We have a firm that leases wafer handling machines. Their axes get hard use: frequent emergency stops, cables pulled during swaps, plugs forced into the wrong socket, screws dropped inside. They want a spare they can swap in on site: a 100 W AC servo motor with holding brake and encoder, plus a bracket for its connectors, joined only by cables. We'd make 3,000 a year, and I want each to cost under 150 euros to build. We're a small-motor works. Our casting dies only open straight, with no side cores, and assembly is by hand, with one fitter who can do fine setting.

The drive gives 200 V three-phase, 24 V for the brake and 5 V for a 2,500-line encoder with index and commutation. It needs 0.32 N m at 3,000 r/min, 0.95 N m peak and 5,000 r/min top speed. The shaft sees 68 N sideways at mid-length and 58 N of thrust. With the power off it must hold 0.25 N m. Air is up to 40 °C, and the motor should be IP65 except at the shaft.

The machine fixes these: 60 mm square flange, four M4 screws on a 70 mm circle, 50 h7 pilot 3 mm high, 8 h6 keyed shaft 25 mm long. It keeps its half of a 20 mm two-jaw coupling, so ours comes fitted. Behind the mounting face there's 95 mm; from the shaft axis there's 50 mm on the cable side and 35 mm on the other three, not counting the cables. The bracket gets 165 x 100 mm of plate and 60 mm of height, with M4 holes on a 69 x 27 mm rectangle. The harness has round plastic plugs: shell 13 with 4 motor wires, shell 17 with 11 encoder wires, and shell 17 with 6 for the brake and the machine's own home sensor. One person carries several spares, so keep the set under 1.4 kg.

The designer's answer:

**1. What the shaft and the stops ask for**

The 68 N acts 12.5 mm in front of the mounting face. With bearing centres 5 and 63.9 mm behind it, the front bearing takes 68 × 76.4 / 58.9 = 88 N and the rear one 20 N. With the thrust and 30 N of preload, the front 608 sees 0.56 × 88 + 1.7 × 88 = 199 N; against its 3,300 N rating that gives 25,000 h at 3,000 r/min. The shaft is C45. Its weakest loaded section is the 7.6 mm relief beside the front bearing's shoulder: 1,140 N mm / 43 mm³ = 26.5 MPa, or 80 with a notch factor of 3, against a fatigue limit of about 250.

The front bearing locates the shaft against thrust. A snap ring and a collar hold its inner ring; a lip and a screwed keeper hold its outer ring. A wave washer preloads the rear bearing, which is free to slide as the motor warms.

**2. A wide, short motor**

Torque grows with bore squared times length. I take a 30 mm bore and a 19 mm stack. A slimmer 20 mm bore would need 19 × (30/20)² = 43 mm of stack, and the motor would pass 95 mm.

Twelve teeth carry 96 turns each, four coils in series per phase. Eight poles of magnet leave a 0.37 mm gap. With 0.85 T assumed in the gap, the flux linkage is 384 × 0.866 × 0.85 × 0.030 × 0.019 / 4 = 0.040 Wb, which gives 1.5 × 4 × 0.040 × 1.41 × 0.97 = 0.33 N m at 1 A; the 0.97 is for the offset between the magnet rows. At 5,000 r/min that makes about 100 V between lines, so 200 V is enough. Peak torque is limited by the 3.8 mm teeth, which already carry about 1.5 T with no current; I estimate 1.0 N m at 4.3 A.

The magnets sit in two rows turned by 7.5°, half the 15° cogging period. At top speed each pulls with 6 N on about 80 mm² of glue, so no sleeve takes up the air gap. Class F wire and N38SH magnets are chosen for the 40 °C air.

**3. Three short housings instead of a barrel**

One barrel from the front seam to the encoder would be 52.5 mm deep. At 1.6° of core draft it loses 1.5 mm of radius, all to be turned away or carried as wall. I split it into a front shield, a stator ring 13.5 mm long between its spigots, and a frame. Each draws straight from its die, and the side window is milled.

The stack is shrunk into the ring with 0.08 mm of interference. Spigots on the ring centre both neighbours, one dowel clocks all three, and four M3 screws tie them. The body is 59 mm across, with lugs over the screws.

**4. A brake that needs no adjusting**

A permanent-magnet brake can be thinner, but it releases only within a window of current. Springs with a simple electromagnet suit a plain 24 V output.

Six springs, each 1.94 N/mm and compressed 3.9 mm, give 45 N. The friction disc rubs on both faces at a mean radius of 16.2 mm:
- friction 0.35: 2 × 0.35 × 45 × 0.0162 = 0.51 N m
- friction 0.20: 0.29 N m

Three spacers, ground to 5.7 mm, set the 0.2 mm air gap, so nobody adjusts brakes singly. The coil gives 1,240 × 0.31 = 384 ampere-turns cold; the gaps need about 160 to pull 48 N, before leakage.

The brake lies between stator and rear bearing. Behind the bearing it would need a second wall to carry the encoder. Here one 3.5 mm wall, with ribs, holds bearing, brake and encoder.

**5. Reading 2,500 lines beside a brake coil**

A magnetic encoder would be cheaper, but the brake's stray field changes at every release. I use a glass disc between an infrared emitter and a photo IC. Its track is centred on its hub to 0.005 mm, which at 12.5 mm radius is 0.023°, against 0.144° for a line. A chosen shim sets the 0.25 mm reading gap. Centring, shim and phase are the jobs left for the skilled fitter.

**6. Cables that get pulled, plugs that get mixed up**

- The power cable is pinched by two ribs in its cover and bowed over a saddle between them. At the motor, the encoder cable is held only by its rubber bush, which a screwed clamp squeezes; if it slips, it needs ribs too.
- Rubber bushes bored 5.7 mm seal the 6.2 mm cables. Hard stops set the squeeze of both gaskets, 20 and 33 per cent.
- Webs key the nylon plugs under the bracket, so none enters another's cap.
- All eight mounting screws are captive, as a plain one is loose once it leaves the machine's thread. The two in the bracket's foot are sprung. The four in the flange and the two in the bracket's tabs are M4 x 12, waisted to 3 mm behind 4.7 mm of thread. Their holes are 4.5 mm wide for 5 mm, then tapped for 2 mm: a loosened screw draws back clear of the machine, and the short thread keeps it. A bush makes each 1.5 mm tab as deep as the 7 mm flange, so one screw serves both. Holes in the bracket's face let a driver reach the tabs.
- Toothed washers earth frame and bracket.

The bracket is 1.5 mm S235, laser-cut and bent. A casting of that size would need the largest die of the set for a piece that only holds connectors.

**7. How the pieces are made at 3,000 a year**

- Shield, ring, frame, encoder cover and encoder base: die-cast A380 with draft along the shaft, machined at fits, faces, holes and the frame's window. Milling them from solid would spend the cost aim on chips.
- Laminations: stamped 0.5 mm M400-50A with bonding varnish, 38 each for stator and rotor.
- Lead cover, clamp, saddle, bobbins, brake spool and dust ring: moulded PBT-GF30. Gasket and bushes of NBR are pressed; the lead gasket is die-cut sponge.
- Shaft, brake body, brake hub, spacers, disc hub, coupling hub and tab bushes: turned. Shaft journals and the spacers' ends are ground.
- Armature, brake plate and keeper: laser-cut; the first two are ground flat.
- Friction disc: pressed phenolic compound, milled on both faces and in its square.
- Boards: etched FR4. Springs: coiled.
- Bought: bearings, magnets, glass disc, photo IC, emitter, receptacles, contacts, plugs, captive screws and fasteners.

**8. Order of assembly and service**

1. Bond and wind the stator, shrink on the ring, solder the connection board.
2. Press the rotor stack on the shaft, glue the magnets, then press on the brake hub.
3. Build the brake complete and check its gap.
4. Fit the front bearing and keeper in the shield. Hold the shaft, not the shield, and press the bearing on by its inner ring, so no force passes through its balls. Add the snap ring.
5. Turn over and stand the bare shaft end on the anvil. Guide on the stator, slide the brake on its hub in full view, and press on the rear bearing.
6. Slide on the frame; tighten tie screws, then brake screws.
7. Plug in phases and brake, fit the earth and close the lead cover.
8. Fit encoder base, dust ring, shim, disc and board. With the brake released and direct current holding the rotor, turn the disc hub into phase and clamp it. Close the cover.
9. Screw the four flange screws through their short threads, then one turn back into them for carriage. Fit key and coupling hub, then plug in the bracket.

On site the whole set is exchanged. On the bench, the encoder opens with two clamp screws and four cover screws, and the bearings are left alone.

**9. Check against the brief**

- 100 W, 0.32 N m: 0.33 calculated, a thin margin; to be tested.
- 0.95 N m peak: about 1.0 estimated, a thin margin; to be tested. If either torque falls short, the stack must grow.
- 5,000 r/min on 200 V: to be tested; the voltage leaves room.
- 68 N and 58 N on the shaft: met; 80 MPa at the notch against 250, 25,000 h for the front bearing.
- Holding 0.25 N m: met by calculation, 0.29 at the poorest friction assumed; 0.2 mm of wear leaves 0.28, so the springs may be at most a tenth weak. Release on 24 V: to be tested, also with a hot coil and a worn disc.
- Encoder, flange, pilot, shaft, coupling and harness interfaces: met as drawn; M4 on 70 mm, pilot 49.99 mm for 50 h7, shaft 7.995 mm for 8 h6, shells with 4, 11 and 6 pins. The buyer must still give the harness's pin order.
- Motor room: met; 85.4 of 95 mm long over the screw heads, 43 of 50 mm on the cable side, 30.2 of 35 mm at most on the others.
- Bracket room and holes: met; 147.5 x 89 x 53 mm over the receptacles, of 165 x 100 x 60.
- Under 1.4 kg: met, 908 + 228 + 90 = 1,226 g, partly estimated; half a metre of cable would add some 30 g.
- Hard use: met in part. Pulled cables and repeated emergency stops are to be tested. All eight mounting screws are captive. The nylon plugs can't be mixed up, but for the round ones the need is missed: a shell-17 plug can still be forced at the wrong receptacle. Before release the buyer must decide: may the harness's brake plug get a shell size of its own, neither 13 nor 17, though every machine would need the new plug? The model doesn't have this change: it still has two shell-17 receptacles.
- IP65 and 40 °C: to be tested. First the temperature rise from 12.6 W in the windings and 7.5 W in the brake must be worked out; the brake's plug allows 105 °C.
- 150 euros: not costed, which must be done before release. Straight-draw castings, a bracket without a die and a brake set by its spacers serve it.

Trade-offs, accepted unless said to stay open:
- The applied brake has about 0.6° of play each way, from the disc's square and the armature's slots.
- The disc bears on its hub over only 1.5 mm, because the steel hub must stay clear of the armature.
- Wear widens the air gap and weakens the magnet's pull, so disc wear limits the brake's life. Whether that suits frequent emergency stops stays open until the permissible wear is worked out.
- The two shell-17 receptacles share their keys; only their contact patterns tell them apart. This one I don't accept: it stays open until the buyer has answered.
- The shaft opening has no seal.
- A waisted screw can still be taken out of its hole, if someone pulls it back and turns it about ten times.

design.py (build123d, millimetres) builds the pieces and their assembly, and ends with product, the parts list, where each made piece names the folder of its shop programs. Its other words: bodies: what moves as one, the first standing still; joins: how the copies of a body hold; joints: a tree, each at 0 in the pose drawn; after: joints that move first; stops: copies that meet at the end of a range; springs: their two ends; cables: drawn only; order: each copy with the way it comes from, and how far; show: about six seconds of the product at work; stands: false if it is held, hung or bolted down; mounted: what a wall, door or bench holds; part_of: the larger machine; in_place: wound, tied or threaded where it sits; yearly: how many are made in a year; spec: the ratings, loads, sizes and flows of such a product; drives: what moves each axis; tools: tool points with their payload. Part 1 of 3:

FILE: design.py
"""Flat 100 W AC servo motor with holding brake, optical encoder, jaw hub and connector bracket."""

from functools import cache
from math import acos, asin, cos, degrees, radians, sin, sqrt, tan

from build123d import *


# The motor's pieces have z along the shaft toward the rear and x toward the cables; a name in _AT is a depth behind the mounting face.

# Mounting face: 60 mm servo flange, pilot 50 h7, four holes for M4 on a 70 circle
FLANGE, FLANGE_T, FLANGE_R, FLANGE_EDGE_R, BLEND = 60, 7, 3.5, 1, 0.6
PILOT_D, PILOT_H, RECESS_D = 49.99, 3, 27
MOUNT_PCD, MOUNT_HOLE = 70, 4.5
MOUNT_RELIEF, MOUNT_SCREW_L, MOUNT_THREAD, MOUNT_WAIST = 5, 12, 4.7, 3  # behind the relief a short thread keeps each waisted screw
LEAD_IN = 0.3  # on bores, spigots and shaft ends
NOTCH_R = 0.4  # inside corners of mouldings
STOCK = 0.4  # on the machined faces of die castings and of the friction disc

# Body section: round, with a lug over each tie screw
BODY_R, LUG_R, LUG_INNER, LUG_EDGE_R = 29.5, 3, 9.5, 0.8
TIE_R, TIE_ANGLE = 30, 27
TIE_X, TIE_Y = TIE_R * cos(radians(TIE_ANGLE)), TIE_R * sin(radians(TIE_ANGLE))
TIES = [(sx * TIE_X, sy * TIE_Y) for sx in (1, -1) for sy in (1, -1)]
SIDE_X = TIE_X + LUG_R
NOTCH_W, NOTCH_DEPTH = 6.4, 4
SEAM_AT, FRAME_AT, GASKET_AT, REAR_AT = 14.5, 28, 67, 84
SHIELD_DRAFT, FRAME_DRAFT, COVER_DRAFT, CORE_DRAFT, BOSS_DRAFT = 1.5, 0.8, 1.3, 1.6, 4
RING_L = FRAME_AT - SEAM_AT

# The stator ring's two spigots centre shield and frame, and one dowel clocks all three
RING_BORE, RING_LIP_D, FRONT_SPIGOT_L, REAR_SPIGOT_L = 52.5, 50.6, 4, 5
SPIGOT_D, REGISTER_D = 54.94, 55.03  # the spigots grow 0.06 as the ring is shrunk onto the stack
SHIELD_REGISTER_AT, FRAME_REGISTER_AT, ROOM_R, FRAME_ROOM_R = 10.3, 40.5, 25.7, 25.3
DOWEL_D, DOWEL_L, DOWEL_SEAT, DOWEL_HOLE, DOWEL_DEPTH, DOWEL = 2.01, 20, 2, 2.1, 4, (-24.3, 16.4)  # ISO 2338 m6

# Metric screws: pitch, tap drill and clearance hole
PITCH = {2: 0.4, 2.5: 0.45, 3: 0.5, 4: 0.7}
TAP_DRILL = {2: 1.6, 2.5: 2.05, 3: 2.5, 4: 3.3}
CLEAR = {2: 2.3, 2.5: 2.9, 3: 3.4, 4: 4.5}
POINT = 0.5 / tan(radians(59))  # height of a drill's point for each mm of diameter

# Bearings 608, seats H7, journals k5
BEARING_D, BEARING_BORE, BEARING_W, INNER_RING_D, OUTER_RING_BORE = 22, 8, 7, 12.5, 13
SEAT_D, JOURNAL_D, LIP_D, BEARING_BOSS_D = 22.01, 8.005, 17, 29
FRONT_BEARING_AT, REAR_BEARING_AT = 1.5, 60.4
KEEPER_AT = FRONT_BEARING_AT + BEARING_W
KEEPER_NIP = 0.15  # the front bearing stands proud of its boss, so that the keeper clamps the outer ring
BOSS_AT = KEEPER_AT - KEEPER_NIP
KEEPER_D, KEEPER_BORE, KEEPER_T, KEEPER_SCREW_R, KEEPER_ANGLE, KEEPER_TAP = 30, 18, 1, 13, 90, 5
SHIELD_FLOOR_AT, SHIELD_STEP_AT, SHIELD_STEP_R = 1.5, 4.3, 23
WAVE_D, WAVE_BORE, WAVE_T, WAVE_GAP, WAVE_SQUEEZE = 21.6, 17.4, 0.25, 0.8, 0.2
SNAP_GROOVE_D, SNAP_GROOVE_W, SNAP_T = 7.6, 0.9, 0.8  # DIN 471

# Shaft 8 h6 with a 3 h9 key and an M3 end thread
SHAFT_D, SHAFT_OUT = 7.995, 25
KEY_W, KEY_L, KEY_SEAT, KEYWAY_L, END_TAP = 3, 12.5, 1.8, 13, 6
KEY_SEAT_W = 2.98  # DIN 6885, 3 P9
COLLAR_D, ROTOR_SEAT_D, WAIST_D, BRAKE_SEAT_D, TAIL_D, NECK_D, STUB_D = 12, 11.04, 10.7, 10.04, 9.8, 7.8, 5.995
RAMP = 0.8  # leads onto each press seat
RELIEF_W, RELIEF_DEPTH = 0.9, 0.2  # at the shoulders of the ground journals
CENTRE_RIM = 0.5  # the centre holes stand this much wider than their threads
STUB_AT, SHAFT_END_AT, STUB_TAP = 69.5, 73.7, 7
SHAFT_ANGLE = 130  # where the key points

# Stator: 12 teeth, needle-wound through open slots, shrunk into the ring up to its lip
SHEET_T, SHEETS, TEETH, STATOR_AT, STATOR_D, STATOR_BORE = 0.5, 38, 12, 12, 52.58, 30
STACK = SHEETS * SHEET_T
SLOT_MOUTH, TIP_R, SHOE_X, TOOTH_W, YOKE_X, PUNCH_R = 2, 15.5, 16, 3.8, 23.3, 0.3
TAB_KEY_W, TAB_KEY_X, RING_KEYWAY_W, RING_KEYWAY_X = 2.92, 26.7, 3, 26.8  # a tab clocks the stack in the ring

# Insulation for 200 V: a liner in each slot and a bobbin with a base of 2 on each end keep the wire from the iron; the phases lie 1.5 apart
LINER_T, COIL_FROM, COIL_TO, COIL_GAP, COIL_WIRE = 0.2, 17.1, 23.05, 1.5, 0.355
BOBBIN_D, BOBBIN_BORE, BOBBIN_BASE, BOBBIN_H, HORN_H, HORN_GAP = 50.2, 30.6, 2, 5.8, 4.6, 1.3
BOBBIN_WALL, BOBBIN_PLAY, BOBBIN_DRAFT = 0.8, 0.05, 0.6
PEG_D, PEG_L, PEG_HOLE, PEG_R, PEG_ANGLE = 1.5, 1.5, 1.6, 24.2, 120  # two pegs key each bobbin to the stack, and two more the board
TERMINAL_D, TERMINAL_L, TERMINAL_SEAT, TERMINAL_DEPTH, TERMINAL_X, TERMINAL_Y, WRAP_L = 0.6, 4.5, 0.65, 1.8, 16.2, 2, 1
LINK_D, LINK_BORE, LINK_T, WIRE_HOLE = 54.4, 22, 1, 0.8
LINK_AT = STATOR_AT + STACK + BOBBIN_H

# Rotor: 8 poles in two rows, skewed against cogging
POLES, SKEW, ROTOR_CORE_D, ROTOR_BORE = 8, 7.5, 23, 11
MAGNET_T, MAGNET_EDGE, MAGNET_SPAN, GLUE = 3.1, 1.25, 42, 0.03

BRAKE_AT, BRAKE_L, BRAKE_D, BRAKE_BORE, BRAKE_SEAT_PLAY = 48.2, 12, 48, 11, 0.06
BRAKE_RELIEF_D, BRAKE_RELIEF = 23, 0.3  # leaves the rear bearing free to float
RESIDUAL_GAP = 0.05  # the inner pole stands back, so that remanence can't hold the armature
POCKET_IN, POCKET_OUT, POCKET_DEPTH, LEAD_SLOT_W, LEAD_SLOT_DEPTH = 10, 18.2, 9.5, 4.6, 3.7
BRAKE_R, BRAKE_SCREW_ANGLE, SPRING_ANGLE, SPRINGS = 21, 75, 45, 6
SPRING_D, SPRING_WIRE, SPRING_COILS, SPRING_FREE, SPRING_HOLE, SPRING_DEPTH = 3.6, 0.5, 11, 14.1, 3.9, 10
AIR_GAP, ARMATURE_T, ARMATURE_BORE, PLATE_D, PLATE_T, PLATE_BORE = 0.2, 2.5, 11, 49, 2, 28
TOOLING_R = 12  # two holes hold the armature while its slots are milled
DISC_D, DISC_T, DISC_RELIEF, SPACER_D, SPACER_BORE, SPACER_PLAY = 36.5, 3, 0.3, 5, 3.2, 0.12
SQUARE, SQUARE_L, SQUARE_PLAY, SQUARE_R, SQUARE_LEAD_IN = 14, 2.9, 0.08, 1.5, 0.5
BRAKE_HUB_D, BRAKE_HUB_L, BRAKE_HUB_BORE = 17.6, 5.5, 10
BRAKE_HUB_GAP = 0.7  # the steel hub's end stands off the armature, which it must neither attract nor stop
SPOOL_PLAY, SPOOL_L, WINDING_R = 0.1, 9.3, 18
ARMATURE_AT = BRAKE_AT - AIR_GAP - ARMATURE_T
DISC_AT = ARMATURE_AT - DISC_T
PLATE_AT = DISC_AT - PLATE_T
SPACER_L = BRAKE_AT - DISC_AT
BRAKE_HUB_AT = ARMATURE_AT - BRAKE_HUB_GAP - BRAKE_HUB_L
SPOOL_AT = BRAKE_AT + POCKET_DEPTH - SPOOL_L

# Keyed sockets inside the motor, their mouths toward the cables: length, width, height, and the radius of their middle
SOCKETS = {"Board": (4.3, 13, 2.9, 13.5), "Phase": (7.6, 12, 2, 22.35), "Coil": (4.5, 4.5, 3.5, 21.5)}  # JST SH, Molex Pico-Lock 2.0, the brake's
SOCKET_WALL, SOCKET_KEY, PLUG_OUT = 0.3, 0.6, 2
PHASE_WAYS = (-3, -1, 3)  # U, V and W across the phase socket

# Frame
FRAME_L = GASKET_AT - FRAME_AT
WEB_AT, FLOOR_AT, RIM_AT, RIM_D, RIM_BORE = 66, 69.5, 71.5, 53.7, 48
RIB_W, RIB_STEP, ROOT_R, BRAKE_HEAD_AT, BRAKE_HEAD_D = 6.4, 3, 0.8, 66.3, 5.9
BASE_SCREW_ANGLE = BRAKE_SCREW_ANGLE - 60
PAD_W, WINDOW_W, WINDOW_FROM, WINDOW_TO, WINDOW_R, EARTH_AT = 27, 15, 36, 52.3, 3.5, 55.4
TIE_TAP, COVER_TAP = 8, 9.5
LUG_T, LUG_REACH, LUG_ANGLE, WASHER_T, TOOTHED_T = 0.7, 7, 40, 0.5, 0.4  # earth lug, between a toothed and a spring washer
LABEL_AT, LABEL_L, LABEL_W, LABEL_T = 41.3, 13.2, 30.5, 0.1
LABEL_ARC = 2 * degrees(asin(LABEL_W / 2 / BODY_R))

# Encoder: 2,500 lines on a glass disc between an emitter and a detector
BASE_D, BASE_BORE, BASE_T, BASE_NOTCH_W, BASE_NOTCH_R = 47.98, 35.2, 2, 4, 20.5
POST_R, POST_D, POST_ANGLE, BOARD_AT = 20.4, 4.4, 60, 77.5
PEG_POST_D, BOARD_PEG_D, BOARD_PEG_L, BOARD_PEG_HOLE, BOARD_PEG_ANGLES = 3.4, 1.97, 1, 2, (110, 330)  # two pegs put the detector over its tracks
DUST_D, DUST_WALL, TRACK_R, EMITTER_ANGLE, EMITTER_D, EMITTER_SEAT_H = 35, 1.3, 12.5, 90, 4, 3
DUST_GAP = 0.2  # under the board
DETECTOR, DETECTOR_T, READING_GAP = (6, 5), 1.2, 0.25
GLASS_D, GLASS_BORE, GLASS_T = 30, 8.3, 0.8  # its track is centred on the hub's bore to 0.005 before the glue is cured
GLASS_AT = BOARD_AT - DETECTOR_T - READING_GAP - GLASS_T
DISC_HUB_D, DISC_HUB_FLANGE, DISC_HUB_FLANGE_T, DISC_HUB_BORE, DISC_SCREW_AT, DISC_SCREW_ROOM = 10, 14, 1.2, 6, 76.2, 5
DISC_NECK_D, DISC_FLATS, DISC_FLATS_L, DISC_HUB_END_AT = 8, 7, 1.5, 80.5  # the neck stands through the board, where a spanner turns it
DISC_HUB_AT, SHIM_D, SHIM_BORE, SHIM_T = 70, 5, 2.7, 0.3  # the shim is chosen to set the reading gap
DISC_HUB_DEPTH = SHAFT_END_AT + SHIM_T - DISC_HUB_AT
BOARD_D, BOARD_BORE, BOARD_T, BOARD_HOLE, EMITTER_PAD_R, EMITTER_PAD_PITCH = 46.4, 9, 1.2, 2.2, 20, 2.54

# Encoder cover with its slanted cable outlet
GASKET_T, GASKET_GAP, GASKET_PROUD = 2, 1.6, 0.5
COVER_AT = GASKET_AT + GASKET_GAP
COVER_L = REAR_AT - COVER_AT
COVER_BORE, COVER_WALL, COVER_EDGE_R = 54.2, 2, 1
STOP_W, STOP_REACH = 2.6, 1.9  # four ribs stand on the frame's rim and set the gasket's squeeze
OUTLET_W, OUTLET_ANGLE, OUTLET_X, OUTLET_L, OUTLET_REAR_X, OUTLET_CABLE = 21, 30, 30.8, 14, 35.5, 6.9
CLAMP_T, CLAMP_SCREW_Y, CLAMP_DRAFT, CABLE_D, CABLE_HOLE = 4.2, 7.3, 3, 6.2, 6.6
BUSH_D, BUSH_L, BUSH_POCKET, CLAMP_TAP, OUTLET_DEPTH = 9.4, 3.2, 2.7, 5, 9.6
GROMMET_BORE = 5.7  # both grommets are stretched over their cables

# Lead cover
LEAD_AT, LEAD_KNEE_AT, LEAD_TAPER_AT, LEAD_END_AT = 20.5, 37.3, 44, 62
LEAD_TOP_X, LEAD_END_X, LEAD_W, LEAD_END_W, LEAD_SLOPE, LEAD_WALL, LEAD_DRAFT = 43, 36.3, 26, 22.6, 16, 1.8, 1.5
LEAD_GASKET_T, LEAD_GASKET_GAP, LEAD_GASKET_PROUD = 1.5, 1, 0.5
LEAD_GASKET_WEB, LEAD_BOSS_WALL = 3, 1.4
LEAD_COLLAR_D, LEAD_OPENING_AT = 5, 37.2  # the cover stands on two collars, outside the seal
GRIP_W, GRIP_T, GRIPS_AT = 5.4, 1.1, (27.9, 33)  # two forked ribs pinch the cable's jacket
SADDLE_W, SADDLE_L, SADDLE_H, SADDLE_LIFT, SADDLE_PEG, SADDLE_PEG_L = 7, 3.7, 4.2, 0.7, 2.4, 2  # a saddle bows the cable up between them
SADDLE_AT = sum(GRIPS_AT) / 2
LEAD_X = SIDE_X + LEAD_GASKET_GAP
LEAD_SCREW_AT, LEAD_SCREW_Y, LEAD_SEAT_X, LEAD_RECESS_W, POWER_X = 31.4, 9.5, 32.8, 6, 35.2
GROMMET_W, GROMMET_FLANGE, GROMMET_L, GROMMET_SQUEEZE = 9, 11.4, 6.3, 0.3

# Jaw hub, size 9, bore 8 H7, without its spider
HUB_D, HUB_L, HUB_BORE, HUB_OUT, HUB_CHAMFER = 20, 10, 8, 14.4, 0.8
JAW_L, JAW_SPAN, JAW_BORE, JAW_FLANK_R, JAW_ROOT_R = 8.5, 44, 11.4, 9, 0.5
HUB_BAND_AT, HUB_BAND_W, HUB_BAND_DEPTH, SET_SCREW_AT, SET_SCREW_ANGLE, SET_SCREW_SINK, HUB_KEYWAY = 5.6, 3.4, 0.2, 4.4, 135, 5.2, 5.4

# Bracket: x across, y from the end wall toward the foot, z up from the foot
BRACKET_W, BRACKET_L, BRACKET_H, BRACKET_T, BEND_R = 89, 122, 44, 1.5, 1.5
BEND_OUT = BEND_R + BRACKET_T
CORNER_CUT, CORNER_R, FOOT_L, FOOT_R, SHOULDER = 12, 8, 25.5, 3, 4
LEG_L, LEG_H, BAND_H, LEG_R, BAND_R, TAB_W = 23, 11, 13.5, 8, 10, 15
FIXING_PITCH, ACCESS_Y, ACCESS_D, CAPTIVE_Y, CAPTIVE_HOLE = 69, -11, 7, 16, 7.9
SLEEVE_D, SLEEVE_H, CAPTIVE_HEAD_D, CAPTIVE_HEAD_H, CAPTIVE_H = 9.5, 12.2, 7, 2.4, 19
CAPTIVE_WIRE, CAPTIVE_PITCH = 0.6, 2
TAB_BUSH_D, TAB_BUSH_HOLE = 8.5, 6  # makes each tab as deep as the motor's flange
BOND_Y, BOND_Z = -70, 35  # the earth stud in the far side wall; it and a land of 10 round it are left bare
CLIP_X, CLIP_Z, CLIP_W, CLIP_T, CLIP_REACH, CLIP_GAP = -6.5, 22, 7, 1, 12.4, 5.6  # squeezes both cables to the end wall
BRACKET_X, BRACKET_Y, BRACKET_TILT = 99.5, 104.9, 4

# Circular plastic receptacles, shells 17 and 13: cut-out, flange, stud square, barrel, its bore, rear thread (15/16-20, 3/4-20)
SHELLS = {17: (30.7, 36.4, 28.6, 24.6, 21, 23.8), 13: (24.9, 32.5, 24.6, 19.4, 16.2, 19)}
SHELL_FLANGE_T, BARREL_L, SHELL_REAR_L, INSERT_DEPTH, RIDGE_H, RIDGE_PITCH = 2.4, 10.5, 13, 10.5, 0.8, 2.6
SHELL_KEYS = [(90, 3), (-3, 1.5), (-55, 1.5), (-128, 1.5), (183, 1.5)]
# place on the face, shell, cavities in each row with the row's shift, pitch, pitch of rows, contact size, pins fitted
RECEPTACLES = {
    "Brake": ((21.3, -42), 17, [(2, -0.25), (4, 0.25), (4, -0.25), (4, 0.25), (2, -0.25)], 3.8, 3.2, 16, 6),
    "Encoder": ((-18.5, -71.5), 17, [(3, 0), (5, 0), (6, 0), (6, 0), (5, 0), (3, 0)], 3.2, 3.05, 20, 11),
    "Motor": ((21.3, -99.5), 13, [(2, 0), (3, 0), (2, 0)], 4.8, 4.1, 16, 4),
}
CONTACTS = {16: (1.6, 2.4, 3.2), 20: (1, 1.3, 2.2)}  # pin, neck, cavity
PIN_OUT, PIN_L, PIN_LEDGE = 7, 17, 1.5
PIN_TIGHT, TIGHT = 0.02, 0.08  # contacts, and plug, captive screws and tab bushes, in their holes

# Nylon inline connectors: columns, rows, the columns' pitch, and the place of the cap's mouth on the floor
# Each has a housing of its own, with a web between its columns, so that no plug enters another's cap
GRID, CAP_L, CAP_WALL, CAP_WEB, PLUG_L, PLUG_IN = 4.2, 22, 1.2, 1, 22, 10
INLINE = {"Motor": (2, 2, GRID, (136, -4), 0), "Brake": (1, 2, GRID, (120.5, 0), 180), "Encoder": (5, 3, GRID, (104, 25), 0), "Home": (4, 1, 2.5, (82, 24), 180)}

FOOT = (Align.CENTER, Align.CENTER, Align.MIN)
HANG = (Align.CENTER, Align.CENTER, Align.MAX)


def polar(radius, angle):
    return radius * cos(radians(angle)), radius * sin(radians(angle))


def lean(length, angle):
    """How far a drafted face moves over a length."""
    return length * tan(radians(angle))


def polygon(*corners):
    """A sketch through corners of (x, y) or (x, y, radius)."""
    points = [Vector(*p[:2]) for p in corners]
    if sum(a.cross(b).Z for a, b in zip(points, points[1:] + points[:1])) < 0:
        return polygon(*corners[::-1])
    turns = []
    for before, point, after, corner in zip(points[-1:] + points[:-1], points, points[1:] + points[:1], corners):
        back, on = (before - point).normalized(), (after - point).normalized()
        radius, half = corner[2] if len(corner) == 3 else 0, radians(back.get_angle(on)) / 2
        turns.append([point + back * radius / tan(half), point + (back + on).normalized() * (radius / sin(half) - radius), point + on * radius / tan(half)] if radius else [point])
    edges = []
    for turn, following in zip(turns, turns[1:] + turns[:1]):
        if len(turn) == 3:
            edges.append(Edge.make_three_point_arc(*turn))
        if (following[0] - turn[-1]).length > 1e-6:
            edges.append(Edge.make_line(turn[-1], following[0]))
    return Face(Wire(edges))


def turned(*profile, mode=Mode.ADD, arc=360):
    """Revolves a profile of (radius, z) or (radius, z, corner radius) about z."""
    revolve(Plane.XZ * polygon(*profile), Axis.Z, arc, mode=mode)


def drill_depth(size, thread):
    return thread + 3 * PITCH[size]


def drilled(d, depth):
    """A blind hole that goes down from z = 0."""
    with BuildPart() as hole:
        turned((0, 0), (0, -depth - POINT * d), (d / 2, -depth), (d / 2, 0))
    return hole.part


def tapped(size, thread):
    """A blind tapped hole that goes down from z = 0."""
    core, depth = TAP_DRILL[size], drill_depth(size, thread)
    with BuildPart() as hole:
        turned((0, 0), (0, -depth - POINT * core), (core / 2, -depth), (core / 2, -thread), (size / 2, -thread), (size / 2, 0))
    return hole.part


def ring(outside, bore, height):
    with BuildPart() as part:
        Cylinder(outside / 2, height, align=FOOT)
        Hole(bore / 2)
    return part.part


def sheet(outline, thickness):
    with BuildPart() as part:
        extrude(outline, thickness)
    return part.part


def body_section(grow=0.0, fluted=True):
    """The motor's section; fluted: with the round showing between the lugs of each side."""
    body, lug, inner, edge = BODY_R + grow, LUG_R + grow, LUG_INNER - grow, LUG_EDGE_R
    side, angle = TIE_X + lug, TIE_ANGLE + degrees(acos((BODY_R - LUG_R) / TIE_R))
    root = Vector(sqrt((body + edge) ** 2 - (inner - edge) ** 2), inner - edge)
    # a quarter of the outline as points, each with the radius of the arc that leads to it
    quarter = [((side, TIE_Y), 0), ((TIE_X + polar(lug, angle)[0], TIE_Y + polar(lug, angle)[1]), -lug), (polar(body, angle), 0)]
    if fluted:
        quarter = [(tuple(root * (body / (body + edge)))[:2], -body), ((root.X, inner), edge), ((side - edge, inner), 0), ((side, inner + edge), -edge), *quarter]
    points, radii = [p for p, _ in quarter], [r for _, r in quarter]
    points = points + [(-x, y) for x, y in points[::-1]]
    points, radii = points + [(-x, -y) for x, y in points], 2 * (radii + [-body] + radii[:0:-1])
    with BuildSketch() as section:
        with BuildLine():
            for start, end, radius in zip(points[-1:] + points[:-1], points, radii):
                RadiusArc(start, end, radius) if radius else Line(start, end)
        make_face()
    return section.sketch


# ---------------------------------------------------------------- housings


def flange_prism(depth):
    with BuildPart() as prism:
        with BuildSketch(Plane.XY.offset(-STOCK)):
            RectangleRounded(FLANGE, FLANGE, FLANGE_R)
        extrude(amount=depth + STOCK, taper=SHIELD_DRAFT)
    return prism.part


@cache
def front_shield_casting():
    with BuildPart() as blend:
        loft([Pos(0, 0, FLANGE_T + z * BLEND) * body_section(grow * BLEND) for z, grow in ((-1.5, 2.25), (1.5, -0.25))], ruled=True)
        add(flange_prism(SEAM_AT), mode=Mode.INTERSECT)
    with BuildPart() as casting:
        add(flange_prism(FLANGE_T))
        fillet(casting.edges().group_by(Axis.Z)[-1], FLANGE_EDGE_R)
        extrude(Pos(0, 0, FLANGE_T - FLANGE_EDGE_R) * body_section(), SEAM_AT + STOCK - FLANGE_T + FLANGE_EDGE_R, taper=SHIELD_DRAFT)
        add(blend.part)
        # pilot
        pilot, end = PILOT_D / 2 + STOCK, SEAM_AT + STOCK
        turned((0, -PILOT_H), (pilot, -PILOT_H), (pilot + lean(PILOT_H, BOSS_DRAFT), -STOCK, 0.6), (ROOM_R + 1, -STOCK), (ROOM_R + 1, 0), (0, 0))
        # room for the end turns, round the bearing boss, and the register
        boss, top, seat = KEEPER_D / 2, BOSS_AT + STOCK, SEAT_D / 2 - STOCK
        register, ledge = REGISTER_D / 2 - STOCK, SHIELD_REGISTER_AT + STOCK
        turned(
            (0, -PILOT_H), (RECESS_D / 2, -PILOT_H), (RECESS_D / 2 - lean(PILOT_H, 3 * BOSS_DRAFT), 0, 0.8), (LIP_D / 2 - STOCK, 0),
            (LIP_D / 2 - STOCK / 2, FRONT_BEARING_AT + STOCK), (seat - lean(BEARING_W, BOSS_DRAFT), FRONT_BEARING_AT + STOCK, 0.8), (seat, top),
            (boss, top), (boss + lean(top - SHIELD_FLOOR_AT, BOSS_DRAFT), SHIELD_FLOOR_AT, 1),
            (SHIELD_STEP_R - lean(SHIELD_STEP_AT - SHIELD_FLOOR_AT, 2 * BOSS_DRAFT), SHIELD_FLOOR_AT, 1.5), (SHIELD_STEP_R, SHIELD_STEP_AT),
            (ROOM_R - lean(ledge - SHIELD_STEP_AT, BOSS_DRAFT), SHIELD_STEP_AT, 0.8), (ROOM_R, ledge),
            (register - lean(end - ledge, BOSS_DRAFT), ledge, 0.8), (register, end), (0, end),
            mode=Mode.SUBTRACT)
        # notches for the heads of the tie screws
        for x, y in TIES:
            with BuildSketch(Plane.XY.offset(NOTCH_DEPTH)):
                with Locations((x + x / abs(x) * NOTCH_W / 2, y)):
                    SlotCenterToCenter(NOTCH_W, NOTCH_W)
            extrude(amount=-NOTCH_DEPTH - STOCK, taper=-BOSS_DRAFT / 2, mode=Mode.SUBTRACT)
    return casting.part


def make_front_shield():
    far, end, register = FLANGE, SEAM_AT + 1, REGISTER_D / 2
    with BuildPart() as shield:
        add(front_shield_casting())
        # mounting face and pilot
        turned((PILOT_D / 2 - 2 * LEAD_IN, -PILOT_H), (far, -PILOT_H), (far, 0), (PILOT_D / 2, 0), (PILOT_D / 2, 2 * LEAD_IN - PILOT_H), mode=Mode.SUBTRACT)
        # face and register for the ring
        turned((0, SHIELD_REGISTER_AT), (register, SHIELD_REGISTER_AT), (register, SEAM_AT - LEAD_IN), (register + LEAD_IN, SEAM_AT), (far, SEAM_AT), (far, end), (0, end),
               mode=Mode.SUBTRACT)
        # bearing seat and the keeper's face
        land = KEEPER_D / 2 + 1
        turned((0, -1), (LIP_D / 2, -1), (LIP_D / 2, FRONT_BEARING_AT), (SEAT_D / 2, FRONT_BEARING_AT), (SEAT_D / 2, BOSS_AT - LEAD_IN),
               (SEAT_D / 2 + LEAD_IN, BOSS_AT), (land, BOSS_AT), (land, end), (0, end), mode=Mode.SUBTRACT)
        with PolarLocations(MOUNT_PCD / 2, 4, 45):
            Hole(4 / 2)
            Cylinder(MOUNT_HOLE / 2, MOUNT_RELIEF, align=FOOT, mode=Mode.SUBTRACT)
        with Locations(*TIES):
            Hole(CLEAR[3] / 2)
        with PolarLocations(KEEPER_SCREW_R, 3, KEEPER_ANGLE), Locations((0, 0, BOSS_AT)):
            add(tapped(2, KEEPER_TAP), mode=Mode.SUBTRACT)
        with Locations((*DOWEL, SEAM_AT)):
            add(drilled(DOWEL_HOLE, DOWEL_DEPTH), mode=Mode.SUBTRACT)
    return shield.part


def pad_prism(length, top):
    """The flat for the lead cover, drafted down to the height top at its rear end."""
    draft = lean(length, FRAME_DRAFT)
    with BuildPart() as pad:
        with BuildSketch(Plane.XY.offset(-STOCK)):
            with Locations((top + draft, 0)):
                Rectangle(BODY_R / 2, PAD_W + 2 * draft, align=(Align.MAX, Align.CENTER))
        extrude(amount=length, taper=FRAME_DRAFT)
    return pad.part


# The ring's front face is z = 0: the ends of its spigots, and the lip that stops the stack
RING_FROM, RING_TO, RING_LIP = -FRONT_SPIGOT_L, RING_L + REAR_SPIGOT_L, STATOR_AT - SEAM_AT


@cache
def stator_ring_casting():
    length, front, rear = RING_L + 2 * STOCK, RING_FROM - STOCK, RING_TO + STOCK
    bore, lip, spigot = RING_BORE / 2 - STOCK, RING_LIP_D / 2 - STOCK, SPIGOT_D / 2 + STOCK
    with BuildPart() as casting:
        extrude(Pos(0, 0, -STOCK) * body_section(), length, taper=FRAME_DRAFT)
        add(pad_prism(length, SIDE_X))
        turned((0, front), (spigot, front), (spigot + lean(FRONT_SPIGOT_L, BOSS_DRAFT), -STOCK, 0.6), (spigot + 1, -STOCK), (spigot + 1, RING_L + STOCK),
               (spigot + lean(REAR_SPIGOT_L, BOSS_DRAFT), RING_L + STOCK, 0.6), (spigot, rear), (0, rear))
        turned((0, front), (lip - STOCK, front), (lip - STOCK / 2, RING_LIP + STOCK), (bore - lean(rear - RING_LIP, CORE_DRAFT) + STOCK / 4, RING_LIP + STOCK, 0.5), (bore, rear), (0, rear),
               mode=Mode.SUBTRACT)
    return casting.part


def make_stator_ring():
    bore, lip, spigot = RING_BORE / 2, RING_LIP_D / 2, SPIGOT_D / 2
    with BuildPart() as stator_ring:
        add(stator_ring_casting())
        turned((lip, RING_FROM), (spigot - LEAD_IN, RING_FROM), (spigot, RING_FROM + LEAD_IN), (spigot, 0), (FLANGE, 0), (FLANGE, RING_L), (spigot, RING_L),
               (spigot, RING_TO - LEAD_IN), (spigot - LEAD_IN, RING_TO), (bore + LEAD_IN, RING_TO), (bore, RING_TO - LEAD_IN), (bore, RING_LIP), (lip, RING_LIP), mode=Mode.INTERSECT)
        with Locations((0, 0, RING_FROM)):
            Box(RING_KEYWAY_X, RING_KEYWAY_W, RING_TO - RING_FROM, align=(Align.MIN, Align.CENTER, Align.MIN), mode=Mode.SUBTRACT)
        with Locations(*TIES):
            Hole(CLEAR[3] / 2)
        with Locations(DOWEL):
            Hole(DOWEL_SEAT / 2)
    return stator_ring.part


def in_frame(depth):
    """A depth as z of the frame, whose front face is z = 0."""
    return depth - FRAME_AT


@cache
def frame_casting():
    web, floor, rim = in_frame(WEB_AT), in_frame(FLOOR_AT), in_frame(RIM_AT)
    back, shoulder = in_frame(BRAKE_AT + BRAKE_L), in_frame(REAR_BEARING_AT + BEARING_W + WAVE_GAP)
    length = FRAME_L + 2 * STOCK
    with BuildPart() as casting:
        extrude(Pos(0, 0, -STOCK) * body_section(), length, taper=FRAME_DRAFT)
        add(pad_prism(length, SIDE_X + STOCK / 2))
        # rim for the encoder
        land, root = FRAME_L + STOCK, RIM_D / 2 + STOCK + lean(rim - FRAME_L, BOSS_DRAFT)
        turned((0, FRAME_L), (root + 1, FRAME_L), (root + 1, land), (root, land, 0.6), (RIM_D / 2 + STOCK, rim), (0, rim))
        # room, bearing boss and recess
        boss, seat, register, ledge = BEARING_BOSS_D / 2, SEAT_D / 2 - STOCK, REGISTER_D / 2 - STOCK, in_frame(FRAME_REGISTER_AT) - STOCK
        turned(
            (0, -STOCK), (register, -STOCK), (register - lean(ledge + STOCK, CORE_DRAFT), ledge, 0.8), (FRAME_ROOM_R, ledge),
            (FRAME_ROOM_R - lean(web - ledge, CORE_DRAFT), web, 1.5), (boss + lean(web - back, BOSS_DRAFT), web, 1),
            (boss, back - STOCK), (seat, back - STOCK), (seat - lean(BEARING_W, BOSS_DRAFT), shoulder - STOCK, 0.8), (LIP_D / 2 - STOCK / 2, shoulder - STOCK),
            (LIP_D / 2 - STOCK, floor + STOCK), (RIM_BORE / 2 - STOCK - lean(rim - floor, BOSS_DRAFT), floor + STOCK, 0.8), (RIM_BORE / 2 - STOCK, rim), (0, rim),
            mode=Mode.SUBTRACT)
        # six ribs that carry the brake and take the screws
        with BuildPart(mode=Mode.PRIVATE) as rib:
            with BuildSketch(Plane.XY.offset(back - STOCK)):
                with Locations((BRAKE_R + RIB_W / 2, 0)):
                    SlotCenterToCenter(RIB_W, RIB_W)
            extrude(amount=web - back + 1, taper=-BOSS_DRAFT)
            with Locations((BRAKE_R + RIB_W / 2, 0, web)):
                Box(3 * RIB_W, 2 * RIB_W, 1, align=FOOT)
            fillet(rib.faces().filter_by(Plane.XY).sort_by(Axis.Z)[1].inner_wires()[0].edges(), ROOT_R)
            with BuildSketch(Plane.XY.offset(back - RIB_STEP)):
                with Locations((BRAKE_D / 2 - STOCK + RIB_W / 2, 0)):
                    RectangleRounded(RIB_W, RIB_W * 0.6, 1)
            extrude(amount=RIB_STEP, taper=-BOSS_DRAFT)
            Cylinder(ROOM_R, rim, align=FOOT, mode=Mode.INTERSECT)
        with PolarLocations(0, 6, BASE_SCREW_ANGLE):
            add(rib.part)
    return casting.part


def make_frame():
    far, floor, rim = FLANGE, in_frame(FLOOR_AT), in_frame(RIM_AT)
    back, shoulder = in_frame(BRAKE_AT + BRAKE_L), in_frame(REAR_BEARING_AT + BEARING_W + WAVE_GAP)
    register, mouth, ledge = (BRAKE_D + BRAKE_SEAT_PLAY) / 2, back - RIB_STEP, in_frame(FRAME_REGISTER_AT)
    with BuildPart() as frame:
        add(frame_casting())
        # face and register for the ring, gasket land and rim for the cover
        turned((0, -1), (far, -1), (far, 0), (REGISTER_D / 2 + LEAD_IN, 0), (REGISTER_D / 2, LEAD_IN), (REGISTER_D / 2, ledge), (0, ledge), mode=Mode.SUBTRACT)
        turned((RIM_D / 2, FRAME_L), (far, FRAME_L), (far, rim), (RIM_D / 2 - LEAD_IN, rim), (RIM_D / 2, rim - LEAD_IN), mode=Mode.SUBTRACT)
        with Locations(DOWEL):
            add(drilled(DOWEL_HOLE, DOWEL_DEPTH), rotation=(180, 0, 0), mode=Mode.SUBTRACT)
        # brake register, bearing seat and encoder recess
        turned((0, mouth), (register + LEAD_IN, mouth), (register, mouth + LEAD_IN), (register, back), (SEAT_D / 2 + LEAD_IN, back), (SEAT_D / 2, back + LEAD_IN),
               (SEAT_D / 2, shoulder), (LIP_D / 2, shoulder), (LIP_D / 2, floor), (RIM_BORE / 2, floor), (RIM_BORE / 2, rim - LEAD_IN),
               (RIM_BORE / 2 + LEAD_IN, rim), (0, rim), mode=Mode.SUBTRACT)
        # pad, the window over both sockets, and the holes under the lead cover
        pad = Plane((SIDE_X, 0, 0), x_dir=(0, 1, 0), z_dir=(1, 0, 0))
        with Locations(pad):
            Box(far, 2 * far, FLANGE_T, align=FOOT, mode=Mode.SUBTRACT)
        with BuildSketch(pad):
            with Locations((0, in_frame((WINDOW_FROM + WINDOW_TO) / 2))):
                RectangleRounded(WINDOW_W, WINDOW_TO - WINDOW_FROM, WINDOW_R)
        extrude(amount=-FLANGE_T, mode=Mode.SUBTRACT)
        with Locations(pad):
            with Locations((0, in_frame(LEAD_SCREW_AT))), GridLocations(2 * LEAD_SCREW_Y, 0, 2, 1):
                Hole(2.5 / 2, FLANGE_T)
            with Locations((0, in_frame(SADDLE_AT))):
                Hole(TAP_DRILL[3] / 2, FLANGE_T)
            with Locations((0, in_frame(EARTH_AT))):
                Hole(3 / 2, FLANGE_T)
        with Locations(*TIES):
            add(tapped(3, TIE_TAP), rotation=(180, 0, 0), mode=Mode.SUBTRACT)
            with Locations((0, 0, FRAME_L)):
                add(tapped(2.5, COVER_TAP), mode=Mode.SUBTRACT)
        with Locations((0, 0, floor)):
            with PolarLocations(BRAKE_R, 3, BRAKE_SCREW_ANGLE):
                CounterBoreHole(CLEAR[3] / 2, BRAKE_HEAD_D / 2, FLOOR_AT - BRAKE_HEAD_AT, floor - back + 1)
            with PolarLocations(BRAKE_R, 3, BASE_SCREW_ANGLE):
                Hole(2.5 / 2, floor - back + 1)
    return frame.part


# The slanted face of the cable outlet, in the cover's coordinates: z leaves it along the cable, x runs toward the flange
OUTLET = Plane(
    (OUTLET_X + OUTLET_CABLE * sin(radians(OUTLET_ANGLE)), 0, OUTLET_CABLE * cos(radians(OUTLET_ANGLE))),
    x_dir=(-sin(radians(OUTLET_ANGLE)), 0, -cos(radians(OUTLET_ANGLE))), z_dir=(cos(radians(OUTLET_ANGLE)), 0, -sin(radians(OUTLET_ANGLE))))
OUTLET_TIP = (OUTLET_X + OUTLET_L * sin(radians(OUTLET_ANGLE)), OUTLET_L * cos(radians(OUTLET_ANGLE)))


def outlet_prism(*corners):
    """A side outline (x, z), as wide as the outlet, with drafted cheeks."""
    with BuildPart() as prism:
        extrude(Plane.XZ * polygon(*corners), OUTLET_W, both=True)
        with BuildSketch():
            Rectangle(2 * FLANGE, OUTLET_W)
        extrude(amount=COVER_L, taper=COVER_DRAFT, mode=Mode.INTERSECT)
    return prism.part


@cache
def encoder_cover_casting():
    depth = COVER_L - COVER_WALL
    with BuildPart() as casting:
        extrude(body_section(fluted=False), COVER_L, taper=COVER_DRAFT)
        fillet(casting.edges().group_by(Axis.Z)[-1], COVER_EDGE_R / 2)
        add(outlet_prism((COVER_BORE / 2, 0), (OUTLET_X, 0), OUTLET_TIP, (OUTLET_REAR_X, COVER_L, COVER_EDGE_R), (COVER_BORE / 2, COVER_L)))
        turned((0, 0), (COVER_BORE / 2, 0), (COVER_BORE / 2 - lean(depth, 1.7 * CORE_DRAFT), depth, 1.5), (0, depth), mode=Mode.SUBTRACT)
        with BuildSketch(Plane.XY.offset(RIM_AT - COVER_AT)):
            for angle in (TIE_ANGLE, -TIE_ANGLE):
                with PolarLocations(COVER_BORE / 2, 2, angle):
                    RectangleRounded(2 * STOP_REACH, STOP_W, 0.6)
        extrude(amount=depth - (RIM_AT - COVER_AT), taper=-CORE_DRAFT)
    return casting.part


def make_encoder_cover():
    with BuildPart() as cover:
        add(encoder_cover_casting())
        with Locations(*TIES):
            Hole(CLEAR[2.5] / 2)
        with Locations(OUTLET):
            add(drilled(CABLE_HOLE, OUTLET_DEPTH), mode=Mode.SUBTRACT)
            with GridLocations(0, 2 * CLAMP_SCREW_Y, 1, 2):
                add(tapped(2.5, CLAMP_TAP), mode=Mode.SUBTRACT)
    return cover.part


def make_cover_gasket():
    with BuildPart() as gasket:
        extrude(body_section(GASKET_PROUD, fluted=False), GASKET_T)
        fillet(gasket.edges().filter_by(Plane.XY), GASKET_PROUD)
        Hole(RIM_D / 2)
        with Locations(*TIES):
            Hole(CLEAR[2.5] / 2)
    return gasket.part


def make_cable_clamp():
    front, rear = OUTLET_CABLE, OUTLET_CABLE - OUTLET_L
    with BuildPart() as clamp:
        with BuildSketch():
            with Locations(((front + rear) / 2, 0)):
                RectangleRounded(OUTLET_L, OUTLET_W - 2 * lean(COVER_L / 2, COVER_DRAFT), 1)
        extrude(amount=CLAMP_T, taper=CLAMP_DRAFT)
        # the nose is cut square to the motor's axis
        extrude(Plane.XZ * polygon((front, 0.4), (front, CLAMP_T), (front - lean(CLAMP_T - 0.4, OUTLET_ANGLE), CLAMP_T)), OUTLET_W, both=True, mode=Mode.SUBTRACT)
        turned((0, 0), (BUSH_D / 2 + lean(BUSH_POCKET, CLAMP_DRAFT), 0), (BUSH_D / 2, BUSH_POCKET, NOTCH_R), (0, BUSH_POCKET), mode=Mode.SUBTRACT)
        Hole(CABLE_HOLE / 2)
        with GridLocations(0, 2 * CLAMP_SCREW_Y, 1, 2):
            Hole(CLEAR[2.5] / 2)
    return clamp.part


def make_encoder_grommet():
    return ring(BUSH_D, GROMMET_BORE, BUSH_L)


def lead_corners(inset=0.0):
    """The lead cover's footprint: x across, y from its front end to the rear."""
    half, end, taper, length = LEAD_W / 2 - inset, LEAD_END_W / 2 - inset, LEAD_TAPER_AT - LEAD_AT, LEAD_END_AT - LEAD_AT - inset
    return [(-half, inset, 1), (half, inset, 1), (half, taper), (end, length, 1), (-end, length, 1), (-half, taper)]


def lead_hull(inset=0.0):
    """The lead cover as a solid, or its room at an inset; z stands up from the gasket."""
    height, low, length = LEAD_TOP_X - LEAD_X - inset, LEAD_END_X - LEAD_X - inset, LEAD_END_AT - LEAD_AT
    half, skirt = LEAD_W / 2 - inset, 1
    top = half - lean(height - skirt, LEAD_SLOPE)
    with BuildPart() as hull:
        extrude(polygon(*lead_corners(inset)), height, taper=LEAD_DRAFT)
        extrude(Plane.YZ * polygon((0, 0), (length, 0), (length, low), (LEAD_KNEE_AT - LEAD_AT, height, 3), (0, height)), LEAD_W, both=True, mode=Mode.INTERSECT)
        extrude(Plane.XZ * polygon((-half, 0), (half, 0), (half, skirt), (top, height, 1), (-top, height, 1), (-half, skirt)), length, both=True, mode=Mode.INTERSECT)
    return hull.part


def arch(width, sink=0.0):
    """A section round the power cable that stands on the gasket."""
    centre = POWER_X - LEAD_X
    with BuildSketch() as section:
        with BuildLine():
            foot = width / 2 + lean(centre, LEAD_DRAFT)
            Polyline((-width / 2, centre), (-foot, -sink), (foot, -sink), (width / 2, centre))
            ThreePointArc((width / 2, centre), (0, centre + width / 2), (-width / 2, centre))
        make_face()
    return section.sketch


def lead_recess(side, grow=0.0):
    """The outline of a screw's recess, open to that side."""
    with BuildSketch() as recess:
        with Locations((side * (LEAD_SCREW_Y + LEAD_RECESS_W / 2), LEAD_SCREW_AT - LEAD_AT)):
            SlotCenterToCenter(LEAD_RECESS_W, LEAD_RECESS_W + 2 * grow)
    return recess.sketch


def lead_room():
    with BuildPart() as grip:
        with BuildSketch():
            with Locations(*[(0, depth - LEAD_AT) for depth in GRIPS_AT]):
                Rectangle(LEAD_W, GRIP_T)
        extrude(amount=LEAD_TOP_X - LEAD_X, taper=-BOBBIN_DRAFT)
        extrude(Plane.XZ * arch(GRIP_W), LEAD_AT - LEAD_KNEE_AT, mode=Mode.SUBTRACT)
    with BuildPart() as room:
        add(lead_hull(LEAD_WALL))
        add(grip.part, mode=Mode.SUBTRACT)
        for side in (1, -1):
            extrude(lead_recess(side, LEAD_BOSS_WALL), LEAD_TOP_X - LEAD_X, taper=-LEAD_DRAFT, mode=Mode.SUBTRACT)
    return room.part


def make_lead_cover():
    with BuildPart() as cover:
        add(lead_hull())
        add(lead_room(), mode=Mode.SUBTRACT)
        for side in (1, -1):
            extrude(Pos(0, 0, LEAD_SEAT_X - LEAD_X) * lead_recess(side), LEAD_TOP_X - LEAD_X, taper=-LEAD_DRAFT, mode=Mode.SUBTRACT)
        extrude(Plane.XZ * arch(GROMMET_W), -LEAD_WALL - 1, mode=Mode.SUBTRACT)
        with Locations((0, LEAD_SCREW_AT - LEAD_AT)), GridLocations(2 * LEAD_SCREW_Y, 0, 2, 1):
            Cone(LEAD_COLLAR_D / 2 - lean(LEAD_GASKET_GAP, CLAMP_DRAFT), LEAD_COLLAR_D / 2, LEAD_GASKET_GAP, align=HANG)
            Hole(CLEAR[2.5] / 2)
    return cover.part


def lead_opening_corners():
    """Round the window and the earth screw, with a bay for the saddle."""
    start, end, bay = LEAD_OPENING_AT - LEAD_AT, LEAD_END_AT - LEAD_AT - LEAD_GASKET_WEB, GRIPS_AT[0] + GRIP_T / 2 - LEAD_AT
    wide, narrow = LEAD_END_W / 2 - LEAD_GASKET_WEB, SADDLE_W / 2 + 0.2
    side = [(narrow, bay, 0.5), (narrow, start, 1), (wide, start, 1), (wide, end, 1)]
    return [*side, *[(-x, *rest) for x, *rest in side[::-1]]]


def lead_gasket_corners():
    """The cover's footprint, a little larger, with a notch round each collar."""
    corners, y, half = lead_corners(-LEAD_GASKET_PROUD), LEAD_SCREW_AT - LEAD_AT, LEAD_COLLAR_D / 2 + 0.2
    edge, root = LEAD_W / 2 + LEAD_GASKET_PROUD, LEAD_SCREW_Y - half
    notch = [(edge, y - half), (root, y - half, LEAD_COLLAR_D / 2), (root, y + half, LEAD_COLLAR_D / 2), (edge, y + half)]
    return [*corners[:2], *notch, *corners[2:], *[(-x, *rest) for x, *rest in notch[::-1]]]


def lead_gasket_outline():
    with BuildSketch() as outline:
        add(polygon(*lead_gasket_corners()))
        add(polygon(*lead_opening_corners()), mode=Mode.SUBTRACT)
    return outline.sketch


def make_lead_gasket():
    return sheet(lead_gasket_outline(), LEAD_GASKET_T)


def make_power_grommet():
    neck = LEAD_WALL + lean(GROMMET_FLANGE, LEAD_DRAFT)
    with BuildPart() as grommet:
        extrude(arch(GROMMET_W + 2 * GROMMET_SQUEEZE), neck, dir=(0, 0, 1))
        extrude(Pos(0, 0, neck) * arch(GROMMET_FLANGE), GROMMET_L - neck, dir=(0, 0, 1))
        with Locations((0, POWER_X - LEAD_X)):
            Hole(GROMMET_BORE / 2)
    return grommet.part


def make_cable_saddle():
    """It stands on the pad at z = 0, and the cable runs along y."""
    peg = SADDLE_PEG / 2
    with BuildPart() as saddle:
        with BuildSketch():
            RectangleRounded(SADDLE_W, SADDLE_L, 0.8)
        extrude(amount=SADDLE_H, taper=LEAD_DRAFT)
        with Locations((0, 0, POWER_X - SIDE_X + SADDLE_LIFT)):
            Cylinder(CABLE_D / 2, 2 * SADDLE_L, rotation=(90, 0, 0), mode=Mode.SUBTRACT)
        turned((0, 0), (peg, 0), (peg, LEAD_IN - SADDLE_PEG_L), (peg - LEAD_IN, -SADDLE_PEG_L), (0, -SADDLE_PEG_L))
    return saddle.part


def make_label():
    near, far = (BODY_R - lean(in_frame(depth) + STOCK, FRAME_DRAFT) for depth in (LABEL_AT, LABEL_AT + LABEL_L))
    with BuildPart() as label:
        turned((near, 0), (near + LABEL_T, 0), (far + LABEL_T, LABEL_L), (far, LABEL_L), arc=LABEL_ARC)
    return label.part


# ---------------------------------------------------------------- stator and rotor


TOOTH_ANGLES = [k * 360 / TEETH for k in range(TEETH)]
SLOT_ANGLES = [angle + 180 / TEETH for angle in TOOTH_ANGLES]
PEGS = [polar(PEG_R, angle) for angle in (PEG_ANGLE, -PEG_ANGLE)]


def swung(corners, angle):
    """Corners turned about the axis."""
    return [(*tuple(Vector(*p[:2]).rotate(Axis.Z, angle))[:2], *p[2:]) for p in corners]


TERMINALS = [place for angle in TOOTH_ANGLES for place in swung([(TERMINAL_X, -TERMINAL_Y), (TERMINAL_X, TERMINAL_Y)], angle)]

def slot_corners():
    """The slot whose middle lies on +x, from one lip of its mouth round to the other."""
    flank = [(STATOR_BORE / 2 - 1, -SLOT_MOUTH / 2), (TIP_R, -SLOT_MOUTH / 2), *swung([(SHOE_X, TOOTH_W / 2, PUNCH_R), (YOKE_X, TOOTH_W / 2, PUNCH_R)], -180 / TEETH)]
    return [*flank, (YOKE_X / cos(radians(180 / TEETH)), 0, 2 * PUNCH_R), *[(x, -y, *rest) for x, y, *rest in flank[::-1]]]


def stator_outline():
    with BuildSketch() as outline:
        Circle(STATOR_D / 2)
        Rectangle(TAB_KEY_X, TAB_KEY_W, align=(Align.MIN, Align.CENTER))
        Circle(STATOR_BORE / 2, mode=Mode.SUBTRACT)
        with PolarLocations(0, TEETH, SLOT_ANGLES[0]):
            add(polygon(*slot_corners()), mode=Mode.SUBTRACT)
        with Locations(*PEGS):
            Circle(PEG_HOLE / 2, mode=Mode.SUBTRACT)
    return outline.sketch


def rotor_outline():
    with BuildSketch() as outline:
        Circle(ROTOR_CORE_D / 2)
        Circle(ROTOR_BORE / 2, mode=Mode.SUBTRACT)
    return outline.sketch


def make_stator_lamination():
    return sheet(stator_outline(), SHEET_T)


def make_rotor_lamination():
    return sheet(rotor_outline(), SHEET_T)


def make_slot_liner():
    """Its cuffs stand out of the stack as far as the bobbins' bases."""
    with BuildSketch() as section:
        add(polygon(*slot_corners()[1:-1]))
        offset(amount=-LINER_T, mode=Mode.SUBTRACT)
        with Locations((TIP_R, 0)):
            Rectangle(SLOT_MOUTH, SLOT_MOUTH, mode=Mode.SUBTRACT)
    return sheet(section.sketch, STACK + 2 * BOBBIN_BASE)


def slot_half(x, gap):
    """Half the width that one tooth may take at x, if it leaves a gap to its neighbours."""
    return x * tan(radians(180 / TEETH)) - gap / 2 / cos(radians(180 / TEETH))


def make_bobbin():
    """One end of all twelve coils' former; it lies on the stack at z = 0."""
    rim, bore, wall, peg = BOBBIN_D / 2, BOBBIN_BORE / 2, YOKE_X + BOBBIN_PLAY, PEG_D / 2
    with BuildSketch() as room:
        RegularPolygon(wall, TEETH, major_radius=False, rotation=180 / TEETH)
        fillet(room.vertices(), 2 * PUNCH_R)
    with BuildSketch(Plane.XY.offset(BOBBIN_BASE)) as horn:
        add(polygon(*[(x, side * slot_half(x, HORN_GAP)) for x, side in ((bore - 1, -1), (COIL_FROM, -1), (COIL_FROM, 1), (bore - 1, 1))]))
        Circle(bore, mode=Mode.SUBTRACT)
    with BuildPart() as bobbin:
        # outer wall
        turned((0, 0), (rim, 0), (rim, BOBBIN_BASE), (rim - lean(BOBBIN_H - BOBBIN_BASE, BOBBIN_DRAFT), BOBBIN_H), (0, BOBBIN_H))
        extrude(room.sketch, BOBBIN_BASE, mode=Mode.SUBTRACT)
        extrude(Pos(0, 0, BOBBIN_BASE) * room.sketch, BOBBIN_H - BOBBIN_BASE, taper=-BOBBIN_DRAFT, mode=Mode.SUBTRACT)
        # a bar over each tooth, with a horn that holds the end turns back and takes two terminals
        with BuildSketch():
            with PolarLocations((bore + wall) / 2, TEETH):
                Rectangle(wall - bore + 1, TOOTH_W - 2 * BOBBIN_PLAY)
            Circle(bore, mode=Mode.SUBTRACT)
        extrude(amount=BOBBIN_BASE)
        with PolarLocations(0, TEETH):
            add(extrude(horn.sketch, HORN_H - BOBBIN_BASE, dir=(0, 0, 1), mode=Mode.PRIVATE))
        with Locations(*[(*place, HORN_H) for place in TERMINALS]):
            Cylinder(TERMINAL_SEAT / 2, TERMINAL_DEPTH, align=HANG, mode=Mode.SUBTRACT)
        with BuildPart(mode=Mode.PRIVATE) as pegs:
            turned((0, -PEG_L), (peg - LEAD_IN, -PEG_L), (peg, LEAD_IN - PEG_L), (peg, BOBBIN_H + PEG_L - LEAD_IN), (peg - LEAD_IN, BOBBIN_H + PEG_L), (0, BOBBIN_H + PEG_L))
        with Locations(*PEGS):
            add(pegs.part)
    return bobbin.part


def make_coil():
    """The stack's middle is z = 0; each end of the wire is wrapped round a terminal."""
    width, height, horn = TOOTH_W + 2 * LINER_T, STACK + 2 * BOBBIN_BASE, STACK / 2 + HORN_H
    with BuildPart() as coil:
        for x in (COIL_FROM, COIL_TO):
            build = slot_half(x, COIL_GAP) - width / 2
            with BuildSketch(Plane.YZ.offset(x)):
                RectangleRounded(width + 2 * build, height + 2 * build, build)
        loft()
        with BuildSketch(Plane.YZ.offset(COIL_FROM)):
            Rectangle(width, height)
        extrude(amount=COIL_TO - COIL_FROM, mode=Mode.SUBTRACT)
        with Locations((TERMINAL_X, 0, horn)), GridLocations(0, 2 * TERMINAL_Y, 1, 2):
            add(ring(TERMINAL_D + 2 * COIL_WIRE, TERMINAL_D, WRAP_L))
            with Locations((TERMINAL_D / 2 + COIL_WIRE / 2, 0, COIL_WIRE * 0.6)):
                Cylinder(COIL_WIRE / 2, COIL_TO - COIL_FROM, rotation=(0, 90, 0), align=FOOT)
    return coil.part


def make_terminal_pin():
    with BuildPart() as pin:
        Cylinder(TERMINAL_D / 2, TERMINAL_L, align=FOOT)
        chamfer(pin.edges().filter_by(GeomType.CIRCLE), TERMINAL_D / 3)
    return pin.part


def make_connection_board():
    with BuildPart() as board:
        add(ring(LINK_D, LINK_BORE, LINK_T))
        with Locations(*TERMINALS):
            Hole(WIRE_HOLE / 2)
        with Locations(*PEGS):
            Hole(PEG_HOLE / 2)
    return board.part


def make_magnet():
    inner, half = ROTOR_CORE_D / 2 + GLUE, MAGNET_SPAN / 2
    with BuildPart() as magnet:
        with BuildSketch():
            with BuildLine():
                ThreePointArc(polar(inner, half), (inner, 0), polar(inner, -half))
                Line(polar(inner, -half), polar(inner + MAGNET_EDGE, -half))
                ThreePointArc(polar(inner + MAGNET_EDGE, -half), (inner + MAGNET_T, 0), polar(inner + MAGNET_EDGE, half))
                Line(polar(inner + MAGNET_EDGE, half), polar(inner, half))
            make_face()
        extrude(amount=STACK / 2, dir=(0, 0, 1))
    return magnet.part


SNAP_GROOVE_AT = FRONT_BEARING_AT - SNAP_T
JOURNAL_AT = SNAP_GROOVE_AT + SNAP_GROOVE_W
# The shaft's steps: diameter, from, to
SHAFT_STEPS = [
    (SHAFT_D, -SHAFT_OUT, SNAP_GROOVE_AT), (SNAP_GROOVE_D, SNAP_GROOVE_AT, JOURNAL_AT), (JOURNAL_D, JOURNAL_AT, KEEPER_AT),
    (COLLAR_D, KEEPER_AT, STATOR_AT), (ROTOR_SEAT_D, STATOR_AT, STATOR_AT + STACK), (WAIST_D, STATOR_AT + STACK + RAMP, BRAKE_HUB_AT),
    (BRAKE_SEAT_D, BRAKE_HUB_AT, BRAKE_HUB_AT + BRAKE_HUB_L), (TAIL_D, BRAKE_HUB_AT + BRAKE_HUB_L + RAMP, REAR_BEARING_AT),
    (JOURNAL_D, REAR_BEARING_AT, REAR_BEARING_AT + BEARING_W), (NECK_D, REAR_BEARING_AT + BEARING_W + RAMP, STUB_AT), (STUB_D, STUB_AT, SHAFT_END_AT)]
RELIEFS = [KEEPER_AT - RELIEF_W, REAR_BEARING_AT]


def make_shaft():
    with BuildPart() as shaft:
        turned((0, -SHAFT_OUT), *[(d / 2, z) for d, start, end in SHAFT_STEPS for z in (start, end)], (0, SHAFT_END_AT))
        ends = shaft.edges().filter_by(GeomType.CIRCLE).group_by(Axis.Z)
        chamfer(ends[0] + ends[-1], LEAD_IN)
        with Locations(*[(0, 0, z) for z in RELIEFS]):
            add(ring(COLLAR_D, BEARING_BORE - 2 * RELIEF_DEPTH, RELIEF_W), mode=Mode.SUBTRACT)
        for size, thread, face in ((3, END_TAP, Plane((0, 0, -SHAFT_OUT), z_dir=(0, 0, -1))), (2.5, STUB_TAP, Plane.XY.offset(SHAFT_END_AT))):
            with Locations(face):
                add(tapped(size, thread), mode=Mode.SUBTRACT)
                Cone(0, (size + CENTRE_RIM) / 2, (size + CENTRE_RIM) / 2, align=HANG, mode=Mode.SUBTRACT)
        with BuildSketch(Plane.YZ.offset(SHAFT_D / 2 - KEY_SEAT)):
            with Locations((0, -SHAFT_OUT)):
                SlotOverall(2 * KEYWAY_L, KEY_SEAT_W, rotation=90)
        extrude(amount=KEY_W, mode=Mode.SUBTRACT)
    return shaft.part


def make_key():
    with BuildPart() as key:
        with BuildSketch(Plane.YZ):
            SlotOverall(KEY_L, KEY_W, rotation=90)
        extrude(amount=KEY_W)
    return key.part


def make_dowel():
    with BuildPart() as dowel:
        Cylinder(DOWEL_D / 2, DOWEL_L, align=FOOT)
        chamfer(dowel.edges().filter_by(GeomType.CIRCLE), 0.2)
    return dowel.part


def keeper_outline():
    with BuildSketch() as outline:
        Circle(KEEPER_D / 2)
        Circle(KEEPER_BORE / 2, mode=Mode.SUBTRACT)
        with PolarLocations(KEEPER_SCREW_R, 3, KEEPER_ANGLE):
            Circle(CLEAR[2] / 2, mode=Mode.SUBTRACT)
    return outline.sketch


def make_bearing_keeper():
    return sheet(keeper_outline(), KEEPER_T)


def make_bearing_inner_ring():
    return ring(INNER_RING_D, BEARING_BORE, BEARING_W)


def make_bearing_outer_ring():
    with BuildPart() as outer:
        add(ring(BEARING_D, OUTER_RING_BORE, BEARING_W))
        chamfer(outer.edges().filter_by(GeomType.CIRCLE).group_by(SortBy.RADIUS)[-1], LEAD_IN)
    return outer.part


def make_snap_ring():
    with BuildPart() as clip:
        with BuildSketch():
            with Locations((-0.35, 0)):
                Circle(SNAP_GROOVE_D / 2 + 1.15)
            with Locations((SNAP_GROOVE_D / 2 + 1.4, 0)), GridLocations(0, 3.4, 1, 2):
                RectangleRounded(3.4, 2.6, 1)
                Circle(0.6, mode=Mode.SUBTRACT)
            Circle(SNAP_GROOVE_D / 2, mode=Mode.SUBTRACT)
            Rectangle(SNAP_GROOVE_D, 0.8, align=(Align.MIN, Align.CENTER), mode=Mode.SUBTRACT)
        extrude(amount=SNAP_T)
    return clip.part
